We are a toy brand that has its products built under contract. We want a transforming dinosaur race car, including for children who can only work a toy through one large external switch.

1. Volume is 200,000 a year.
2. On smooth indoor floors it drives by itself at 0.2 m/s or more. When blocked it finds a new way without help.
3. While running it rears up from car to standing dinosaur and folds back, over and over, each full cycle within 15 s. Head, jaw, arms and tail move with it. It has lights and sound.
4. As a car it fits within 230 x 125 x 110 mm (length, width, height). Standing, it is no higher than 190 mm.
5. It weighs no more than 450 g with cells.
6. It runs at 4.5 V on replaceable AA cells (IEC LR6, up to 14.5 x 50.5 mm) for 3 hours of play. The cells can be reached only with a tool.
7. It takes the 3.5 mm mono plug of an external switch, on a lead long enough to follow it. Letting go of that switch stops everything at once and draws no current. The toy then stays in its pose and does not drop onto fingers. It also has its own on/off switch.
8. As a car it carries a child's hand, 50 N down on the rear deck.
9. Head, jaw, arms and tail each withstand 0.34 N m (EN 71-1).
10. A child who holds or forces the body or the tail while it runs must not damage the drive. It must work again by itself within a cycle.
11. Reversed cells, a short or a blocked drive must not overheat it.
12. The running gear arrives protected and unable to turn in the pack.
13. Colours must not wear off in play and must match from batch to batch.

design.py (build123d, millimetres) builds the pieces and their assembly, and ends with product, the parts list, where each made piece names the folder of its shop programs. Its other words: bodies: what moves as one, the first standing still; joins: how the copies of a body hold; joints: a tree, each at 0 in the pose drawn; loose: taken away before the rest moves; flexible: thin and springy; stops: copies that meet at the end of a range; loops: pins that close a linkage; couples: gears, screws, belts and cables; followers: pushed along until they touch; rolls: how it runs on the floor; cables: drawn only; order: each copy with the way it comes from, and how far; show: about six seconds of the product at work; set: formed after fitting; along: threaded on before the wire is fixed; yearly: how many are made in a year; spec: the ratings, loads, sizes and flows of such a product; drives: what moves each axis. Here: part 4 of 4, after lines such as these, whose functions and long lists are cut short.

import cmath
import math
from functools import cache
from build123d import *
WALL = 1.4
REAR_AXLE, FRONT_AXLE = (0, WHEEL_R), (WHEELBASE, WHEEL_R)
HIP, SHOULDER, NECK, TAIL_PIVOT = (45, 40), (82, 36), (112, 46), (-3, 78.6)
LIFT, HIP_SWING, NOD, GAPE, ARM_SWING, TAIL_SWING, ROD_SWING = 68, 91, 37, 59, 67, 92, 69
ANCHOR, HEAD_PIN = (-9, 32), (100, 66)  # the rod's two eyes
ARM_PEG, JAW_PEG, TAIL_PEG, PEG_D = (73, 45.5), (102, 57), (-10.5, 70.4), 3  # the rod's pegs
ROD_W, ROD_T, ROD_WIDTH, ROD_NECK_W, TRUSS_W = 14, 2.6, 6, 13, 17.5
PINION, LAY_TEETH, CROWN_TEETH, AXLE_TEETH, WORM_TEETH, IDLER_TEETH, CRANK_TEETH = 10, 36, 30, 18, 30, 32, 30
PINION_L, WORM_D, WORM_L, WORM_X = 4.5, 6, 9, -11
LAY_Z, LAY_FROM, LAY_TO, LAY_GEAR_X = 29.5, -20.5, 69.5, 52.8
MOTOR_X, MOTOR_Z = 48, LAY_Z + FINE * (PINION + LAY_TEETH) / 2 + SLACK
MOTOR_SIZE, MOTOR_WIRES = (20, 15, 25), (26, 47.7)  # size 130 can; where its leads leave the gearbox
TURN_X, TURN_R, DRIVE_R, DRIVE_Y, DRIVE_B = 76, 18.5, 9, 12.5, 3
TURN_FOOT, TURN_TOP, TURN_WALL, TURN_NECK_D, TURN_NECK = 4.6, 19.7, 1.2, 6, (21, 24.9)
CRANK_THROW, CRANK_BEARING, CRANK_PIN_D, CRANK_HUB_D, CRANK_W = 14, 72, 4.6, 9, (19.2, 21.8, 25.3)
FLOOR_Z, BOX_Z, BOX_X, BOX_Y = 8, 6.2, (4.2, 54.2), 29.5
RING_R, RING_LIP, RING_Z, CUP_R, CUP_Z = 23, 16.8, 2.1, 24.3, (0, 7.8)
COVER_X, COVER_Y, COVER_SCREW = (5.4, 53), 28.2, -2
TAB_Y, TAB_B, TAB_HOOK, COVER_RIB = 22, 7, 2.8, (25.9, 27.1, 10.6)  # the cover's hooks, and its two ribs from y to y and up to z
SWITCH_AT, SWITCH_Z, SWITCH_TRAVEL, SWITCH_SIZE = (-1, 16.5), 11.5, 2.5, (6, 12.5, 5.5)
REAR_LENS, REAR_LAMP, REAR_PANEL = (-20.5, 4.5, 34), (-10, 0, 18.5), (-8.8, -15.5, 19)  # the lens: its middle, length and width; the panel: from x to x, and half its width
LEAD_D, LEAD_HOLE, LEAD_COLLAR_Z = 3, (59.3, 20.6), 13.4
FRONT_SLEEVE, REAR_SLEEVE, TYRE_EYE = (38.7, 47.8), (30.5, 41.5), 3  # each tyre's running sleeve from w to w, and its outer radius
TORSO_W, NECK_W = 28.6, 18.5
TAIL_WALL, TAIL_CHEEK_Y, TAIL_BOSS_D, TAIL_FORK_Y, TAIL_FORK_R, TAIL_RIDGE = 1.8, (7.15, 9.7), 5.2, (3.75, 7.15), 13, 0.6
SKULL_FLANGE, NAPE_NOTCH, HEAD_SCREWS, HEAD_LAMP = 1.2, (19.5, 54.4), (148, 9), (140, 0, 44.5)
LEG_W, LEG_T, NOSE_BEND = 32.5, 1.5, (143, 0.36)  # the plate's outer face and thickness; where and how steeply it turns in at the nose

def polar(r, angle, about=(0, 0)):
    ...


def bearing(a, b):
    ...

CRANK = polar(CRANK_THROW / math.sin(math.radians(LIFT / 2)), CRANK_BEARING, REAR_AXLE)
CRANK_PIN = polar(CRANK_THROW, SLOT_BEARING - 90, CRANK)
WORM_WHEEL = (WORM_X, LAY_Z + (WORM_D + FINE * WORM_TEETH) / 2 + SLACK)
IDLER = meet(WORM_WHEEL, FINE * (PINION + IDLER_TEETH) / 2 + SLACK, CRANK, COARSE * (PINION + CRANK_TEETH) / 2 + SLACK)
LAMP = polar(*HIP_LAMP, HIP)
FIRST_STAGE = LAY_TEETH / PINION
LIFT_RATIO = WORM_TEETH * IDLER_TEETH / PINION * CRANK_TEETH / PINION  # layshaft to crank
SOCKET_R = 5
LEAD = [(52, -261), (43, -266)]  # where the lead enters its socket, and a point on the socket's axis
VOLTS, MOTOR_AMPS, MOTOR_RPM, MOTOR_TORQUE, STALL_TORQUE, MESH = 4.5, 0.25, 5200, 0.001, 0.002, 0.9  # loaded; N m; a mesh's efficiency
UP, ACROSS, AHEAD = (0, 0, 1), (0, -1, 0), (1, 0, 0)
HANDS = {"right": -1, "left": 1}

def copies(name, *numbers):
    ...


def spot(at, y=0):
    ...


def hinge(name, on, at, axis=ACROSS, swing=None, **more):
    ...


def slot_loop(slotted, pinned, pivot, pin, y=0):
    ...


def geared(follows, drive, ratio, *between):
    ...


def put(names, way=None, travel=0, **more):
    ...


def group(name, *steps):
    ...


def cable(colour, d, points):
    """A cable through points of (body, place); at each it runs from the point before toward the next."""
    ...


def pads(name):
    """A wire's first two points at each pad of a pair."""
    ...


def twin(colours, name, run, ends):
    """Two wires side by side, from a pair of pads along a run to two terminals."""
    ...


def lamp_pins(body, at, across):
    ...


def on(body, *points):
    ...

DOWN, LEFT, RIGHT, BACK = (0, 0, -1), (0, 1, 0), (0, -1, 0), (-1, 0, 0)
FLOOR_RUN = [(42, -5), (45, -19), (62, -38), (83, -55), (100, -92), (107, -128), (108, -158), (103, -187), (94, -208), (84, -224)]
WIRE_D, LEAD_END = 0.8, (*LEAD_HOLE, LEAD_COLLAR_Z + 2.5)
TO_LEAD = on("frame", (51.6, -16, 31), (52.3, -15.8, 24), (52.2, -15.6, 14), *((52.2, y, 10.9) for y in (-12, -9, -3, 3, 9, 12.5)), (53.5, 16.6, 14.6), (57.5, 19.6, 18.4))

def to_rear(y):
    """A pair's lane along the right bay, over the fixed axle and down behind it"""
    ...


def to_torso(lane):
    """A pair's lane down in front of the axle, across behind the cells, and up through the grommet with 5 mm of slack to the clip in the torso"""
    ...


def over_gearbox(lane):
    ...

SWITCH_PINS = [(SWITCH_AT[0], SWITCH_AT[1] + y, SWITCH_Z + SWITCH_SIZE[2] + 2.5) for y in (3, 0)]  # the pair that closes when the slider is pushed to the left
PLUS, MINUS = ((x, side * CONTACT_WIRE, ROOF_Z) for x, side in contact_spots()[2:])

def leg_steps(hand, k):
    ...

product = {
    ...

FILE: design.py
    "joins": [
        *([a, b, "press"] for a, b in (
            ("Pinion-1", "Motor shaft-1"), ("Pinion-2", "Layshaft-1"), ("Layshaft gear-1", "Layshaft-1"), ("Worm-1", "Layshaft-1"), ("Pinion-3", "Upright shaft-1"), ("Upright crown-1", "Upright shaft-1"),
            ("Axle crown-1", "Drive axle-1"), ("Crank-1", "Crank shaft-1"), ("Stub pin-3", "Gearbox left-1"), ("Cover nut-1", "Chassis-1"), ("Head pin-1", "Mouth-1"), ("Tail pin-1", "Tail-1"),
            ("Neck pin-1", "Jaw-1"), ("Neck pin-1", "Jaw lever-1"), ("Shoulder pin-1", "Chest-1"), ("Shoulder pin-1", "Arm right-1"), ("Shoulder pin-1", "Arm left-1"),
            ("Stub pin-1", "Leg plate right-1"), ("Stub pin-2", "Leg plate left-1"), ("Switch slider-1", "Switch lever-1"), ("Loom grommet-1", "Chassis lid-1"))),
        *([a, b, "press"] for k in (1, 2) for a, b in (
            (f"Drive wheel-{k}", "Drive axle-1"), (f"Tread-{k}", f"Drive wheel-{k}"), (f"Gear pin-{k}", "Gearbox right-1"))),
        *([f"Hub-{k + first}", f"{end} tyre-{k}", "snap"] for first, end in ((0, "Rear"), (2, "Front")) for k in (1, 2)),
        *(["Chassis-1", f"{name} contact-{k}", "stake"] for name in ("Bridge", "End") for k in (1, 2)),
        *([f"{a} {hand}-1", f"Leg shell {hand}-1", "glue"] for hand in HANDS for a in ("Window", "Fin", "Slit lens")),
        *([a, b, "glue"] for a, b in (("Skull window-1", "Skull-1"), ("Rear lens-1", "Chassis-1"), ("Spoiler right-1", "Deck-1"), ("Spoiler left-1", "Deck-1"), ("Speaker-1", "Gearbox right-1"), ("Switch-1", "Chassis-1"),
                                      ("Red lamp-1", "Chassis-1"), ("Red lamp-2", "Mouth-1"), ("Blue lamp-1", "Torso right-1"), ("Blue lamp-2", "Torso left-1"))),
    ],
    "joints": [
        {"name": "switch", "type": "slide", "on": "frame", "moves": "switch", "at": (*SWITCH_AT, SWITCH_Z), "axis": LEFT, "range": (0, SWITCH_TRAVEL)},
        {"name": "guard cup", "type": "slide", "on": "frame", "moves": "guard cup", "at": (TURN_X, 0, RING_Z), "axis": DOWN, "range": (0, 12), "loose": True},
        hinge("crank", "frame", spot(CRANK)),
        hinge("idler", "frame", spot(IDLER)),
        hinge("worm wheel", "frame", spot(WORM_WHEEL)),
        hinge("layshaft", "frame", (WORM_X, 0, LAY_Z), AHEAD),
        hinge("rotor", "frame", (MOTOR_X, 0, MOTOR_Z), AHEAD),
        hinge("upright", "frame", (TURN_X, 0, TURN_TOP), UP),
        hinge("turntable", "frame", (TURN_X, 0, TURN_NECK[1] - 2), UP),
        hinge("drive wheels", "turntable", (TURN_X, 0, DRIVE_R), LEFT),
        *(hinge(f"{hand} rear wheel", "frame", spot(REAR_AXLE, side * sum(REAR_SLEEVE) / 2), LEFT) for hand, side in HANDS.items()),
        hinge("torso", "frame", spot(REAR_AXLE), swing=(0, LIFT)),
        hinge("rod", "frame", spot(ANCHOR, ROD_W + ROD_T / 2), swing=(0, ROD_SWING)),
        hinge("head", "torso", spot(NECK), swing=(-NOD, 0)),
        hinge("jaw", "torso", spot(NECK), swing=(-GAPE, 0)),
        hinge("arms", "torso", spot(SHOULDER), swing=(-ARM_SWING, 0)),
        hinge("tail", "torso", spot(TAIL_PIVOT), swing=(0, TAIL_SWING)),
        *(hinge(f"{hand} leg", "torso", spot(HIP, side * LEG_W), swing=(-HIP_SWING, 0)) for hand, side in HANDS.items()),
        *(hinge(f"{hand} front wheel", f"{hand} leg", spot(FRONT_AXLE, side * sum(FRONT_SLEEVE) / 2), LEFT) for hand, side in HANDS.items()),
    ],
    "stops": [{"joint": "torso", "at": 0, "between": ["Torso right-1", "Chassis lid-1"]}, *({"joint": f"{hand} leg", "at": 0, "between": [f"Leg plate {hand}-1", f"Torso {hand}-1"]} for hand in HANDS)],
    "loops": [
        slot_loop("torso", "crank", REAR_AXLE, CRANK_PIN, 1.5 - CRANK_W[2]),
        {"between": ["rod", "head"], "at": spot(HEAD_PIN, ROD_W + ROD_T / 2), "axis": ACROSS},
        slot_loop("arms", "rod", SHOULDER, ARM_PEG),
        slot_loop("jaw", "rod", NECK, JAW_PEG),
        slot_loop("tail", "rod", TAIL_PIVOT, TAIL_PEG, sum(TAIL_FORK_Y) / 2),
    ],
    "followers": [{"joint": f"{hand} leg", "between": [f"Leg plate {hand}-1", "Chassis lid-1"], "toward": -1} for hand in HANDS],
    "couples": [
        geared("rotor", "layshaft", -FIRST_STAGE, "Pinion-1", "Layshaft gear-1"),
        geared("worm wheel", "layshaft", -1 / WORM_TEETH, "Worm wheel-1", "Worm-1"),
        geared("idler", "worm wheel", -PINION / IDLER_TEETH, "Idler gear-1", "Worm wheel-1"),
        geared("crank", "idler", -PINION / CRANK_TEETH, "Crank gear-1", "Idler gear-1"),
        geared("upright", "layshaft", -PINION / CROWN_TEETH, "Upright crown-1", "Pinion-2"),
        geared("drive wheels", "upright", PINION / AXLE_TEETH, "Axle crown-1", "Pinion-3"),  # it follows the upright's turn less the turntable's
    ],
    # One motor: its layshaft turns the drive wheels at 267 rpm (0.25 m/s) and the crank at 5 rpm. The crank needs 0.04 N m to lift; its clutch slips at 0.1, and the motor stalls at 0.17.
    # At the crank's dead centres the lift lever's detent lets go instead, at 0.5 N m on the torso downward and 0.22 upward; the tail's lets go at 0.05 N m. Both catch again within a cycle.
    # Only the treads are rubber and all four road wheels run free: reared up, the turntable yaws the toy with 40 N mm against 11 of the front tyres.
    "drives": [{"joint": "layshaft", "by": ["Motor-1", "Motor shaft-1"], "rated": MOTOR_TORQUE * FIRST_STAGE * MESH, "peak": STALL_TORQUE * FIRST_STAGE * MESH, "speed": 6 * MOTOR_RPM / FIRST_STAGE}],
    "rolls": {"along": AHEAD, "wheels": [["drive wheels", "Tread-1"], *([f"{hand} {end.lower()} wheel", f"{end} tyre-{k}"] for end in ("Rear", "Front") for k, hand in enumerate(HANDS, 1))], "driven_by": "drive wheels"},
    # One rail: 4.5 V from three AA cells, 0.4 A running and 0.7 A stalled. Plus goes 15 mm to the board, through a polarity MOSFET and a 0.75 A resettable fuse,
    # and only then to the slide switch and out along the lead to the external switch (the stop button); minus goes straight to the board. Wires are 28 AWG, soldered at both ends.
    # The voice chip drives the speaker by a transistor, the lamps by three outputs and the motor by a MOSFET. It reads the motor's current on a shunt and
    # cuts it after 2 s above 0.35 A, until the supply has been off.
    "cables": [
        cable("black", LEAD_D, on("frame", LEAD_END, (*LEAD_HOLE, 7), (51, 15, 2), *((*p, LEAD_D / 2) for p in FLOOR_RUN), (73, -241, 3), (61, -255, SOCKET_R - 0.4), (*LEAD[0], SOCKET_R))),
        *twin(("red", "white"), "lead", TO_LEAD, on("frame", *(Vector(LEAD_END) + (0, y, 0) for y in (0.5, -0.5)))),
        cable("red", WIRE_D, [*pads("supply")[0], *on("frame", (24, -16.6, 26.4), (PLUS[0] + 0.6, -16.2, 24.6), PLUS)]),
        cable("black", WIRE_D, [*pads("supply")[1], *on("frame", (33.5, -15.5, 25.4), (MINUS[0], -12.5, 23.2), (MINUS[0], -8, 22.9), (MINUS[0], 11, 22.9), MINUS)]),
        *twin(("red", "red"), "switch", [*on("frame", (30, -16.2, 27)), *to_rear(-16.2), *on("frame", (-3.2, 8, 20), (-2.6, 15, 20.2))], on("frame", *SWITCH_PINS)),
        *twin(("red", "black"), "motor", on("frame", (24.5, -15.4, 48.2), (25.6, -13.4, 48.5), spot(MOTOR_WIRES, -11.9), spot(MOTOR_WIRES, -10)), on("frame", (24.5, -7.4, 47.8), (23.6, -8.6, 46.2))),
        *twin(("white", "white"), "speaker", on("frame", (16, -14.6, 34), (5, -13, 32)), on("frame", (-1, -14.3, 30.5), (0, -14.3, 33.5))),
        *twin(("black", "orange"), "rear lamp", [*on("frame", (36, -15, 25.6), (24, -14.4, 25.6)), *to_rear(-14.4), *on("frame", (-1.6, -5, 18.8))], lamp_pins("frame", (REAR_LAMP[0] + 5.9, *REAR_LAMP[1:]), LEFT)),
        *twin(("black", "blue"), "left lamp", [*on("frame", (36, -16.2, 26.4)), *to_torso(-1), *on("torso", (42, 19.5, 35), (49, 19, 34))], lamp_pins("torso", spot(LAMP, TORSO_W - WALL - 6.5), AHEAD)),
        *twin(("black", "blue"), "right lamp", [*on("frame", (34, -16, 26.4)), *to_torso(0), *over_gearbox(0), *on("torso", (56, -14, 57), (55, -22, 50), (52, -21, 38))],
              lamp_pins("torso", spot(LAMP, WALL + 6.5 - TORSO_W), AHEAD)),
        *twin(("black", "yellow"), "head lamp", [*on("frame", (28, -16, 26.4)), *to_torso(1), *over_gearbox(1), *on("torso", (64, 2, 53), (78, -7, 48), (104, -7, 51.5), (113, -6, 51.8)), *on("head", (120, -5, 52), (130, -1, 46))],
              lamp_pins("head", (HEAD_LAMP[0] - 5.9, *HEAD_LAMP[1:]), LEFT)),
    ],
    "order": [
        group("turntable", put("Turntable-1"), group("upright", put("Upright shaft-1"), put("Pinion-3", DOWN, 8)), put("@upright", DOWN, 25), put("Upright crown-1", UP, 8),
              group("drive wheels", put("Drive axle-1"), put("Axle crown-1", RIGHT, 20), group("right drive wheel", put("Drive wheel-1"), put("Tread-1", RIGHT, 6)), put("@right drive wheel", RIGHT, 6),
                    group("left drive wheel", put("Drive wheel-2"), put("Tread-2", LEFT, 6)), put("@left drive wheel", LEFT, 6)),
              put("@drive wheels", DOWN, 20), put("Turntable cover-1", DOWN, 15), put("Turntable screw-1", DOWN, 12)),
        group("gearbox", put("Gearbox right-1"), put(copies("Gear pin", 1, 2), LEFT, 25), put("Crank gear-1", LEFT, 15), put("Idler gear-1", LEFT, 25), put("Worm wheel-1", LEFT, 20),
              put("Clutch spring-1", LEFT, 15), put("Crank shaft-1", LEFT, 30),
              group("layshaft", put("Layshaft-1"), put("Worm-1", BACK, 20), put("Layshaft gear-1", AHEAD, 25), put("Pinion-2", AHEAD, 8)),
              group("motor", put(["Motor-1", "Motor shaft-1"]), put("Pinion-1", AHEAD, 8)), group("drive line", put("@turntable"), put("@layshaft", UP, 15), put("@motor", UP, 15)), put("@drive line", LEFT, 35),
              put("Gearbox left-1", LEFT, 25), put(copies("Gearbox screw", 1, 2, 3), LEFT, 20), put("Board-1", RIGHT, 10), put(copies("Board screw", 1, 2), RIGHT, 10), put("Speaker-1", RIGHT, 10)),
        put("Chassis-1"),
        put([*copies("Bridge contact", 1, 2), *copies("End contact", 1, 2)], DOWN, 25),
        put("Cover nut-1", UP, 30), put("Switch slider-1", UP, 30), put(["Switch-1", "Switch lever-1"], UP, 30), put("Red lamp-1", UP, 25), put("Rear lens-1", (-1, 0, -1), 10),
        put("Rear axle-1", UP, 25), put("@gearbox", UP, 45), put("Lug screw-1", UP, 35), put("Cable tie-1", UP, 20),
        group("lid", put("Chassis lid-1"), put("Loom grommet-1", UP, 6)), put("@lid", UP, 55), put(copies("Chassis screw", *range(1, 7)), DOWN, 35),
        put("Crank-1", RIGHT, 25), put("Lift lever-1", RIGHT, 25),
        group("right torso", put("Torso right-1"), put("Blue lamp-1", LEFT, 30)), put("@right torso", RIGHT, 50),
        group("chest", put("Chest-1"), put("Shoulder pin-1", LEFT, 50)), put("@chest", LEFT, 50), put("Jaw lever-1", LEFT, 50), put("Rod-1", LEFT, 30), put("Stub pin-3", LEFT, 25),
        group("left torso", put("Torso left-1"), put("Blue lamp-2", RIGHT, 30)), put("@left torso", LEFT, 50), put(copies("Torso screw", 1, 2), LEFT, 35),
        group("mouth", put("Mouth-1"), put("Red lamp-2", UP, 10)), put("@mouth", AHEAD, 40), put("Head pin-1", RIGHT, 45),
        group("skull", put("Skull-1"), put("Skull window-1", DOWN, 40)), put("@skull", UP, 45), put(copies("Head screw", 1, 2), DOWN, 15),
        put("Jaw-1", path=[(2, 0, -20), (40, 0, 0)]), put("Neck pin-1", RIGHT, 60), put("Arm right-1", RIGHT, 15), put("Arm left-1", LEFT, 15),
        group("tail lever", put("Tail lever-1"), put("Tail spring-1", RIGHT, 15)), group("tail", put("Tail-1"), put("@tail lever", DOWN, 15)),
        group("deck", put("Deck-1"), put("@tail", path=[spot(polar(6, bearing(TAIL_PEG, TAIL_PIVOT))), (0, 0, 20)]), put("Tail pin-1", RIGHT, 30), put(["Spoiler right-1", "Spoiler left-1"], UP, 10)),
        put("@deck", path=[spot(polar(6, bearing(TAIL_PEG, TAIL_PIVOT))), (0, 0, 35)]), put(copies("Deck screw", 1, 2), DOWN, 12),
        *leg_steps("right", 1), *leg_steps("left", 2),
        put(copies("Cell", 1, 2, 3), DOWN, 25),
        group("cover", put("Battery cover-1"), put("Cover screw-1", DOWN, 12), put("Cover clip-1", BACK, 6)),
        put("@cover", path=[(0.4 - TAB_HOOK, 0, 0), (0, 0, -10)], turn={"at": (COVER_X[1], 0, BOX_Z), "axis": LEFT, "angle": -7}),
        put("Guard cup-1", DOWN, 12), put("Switch socket-1", UP, 20),
    ],
    "show": [{"move": {"guard cup": 12}, "seconds": 0.4}, {"move": {"switch": SWITCH_TRAVEL}, "seconds": 0.3}, {"light": True, "seconds": 0.2}, {"move": {"layshaft": -(180 + LIFT) * LIFT_RATIO}, "seconds": 3},
             {"move": {"layshaft": -360 * LIFT_RATIO}, "seconds": 1.8}, {"move": {"turntable": 360}, "seconds": 0.8}],
    # The mass is an estimate, with cells. The loads are a child's hand on the deck, and the 0.34 N m of EN 71-1 on each limb.
    "spec": {"size": [None, None, 96], "grams": 340, "volts": VOLTS, "run_hours": 3,
             "loads": [{"on": "Deck-1", "newtons": 50, "way": DOWN}, *({"joint": limb, "newton_metres": 0.34} for limb in ("head", "jaw", "arms", "tail"))]},
}
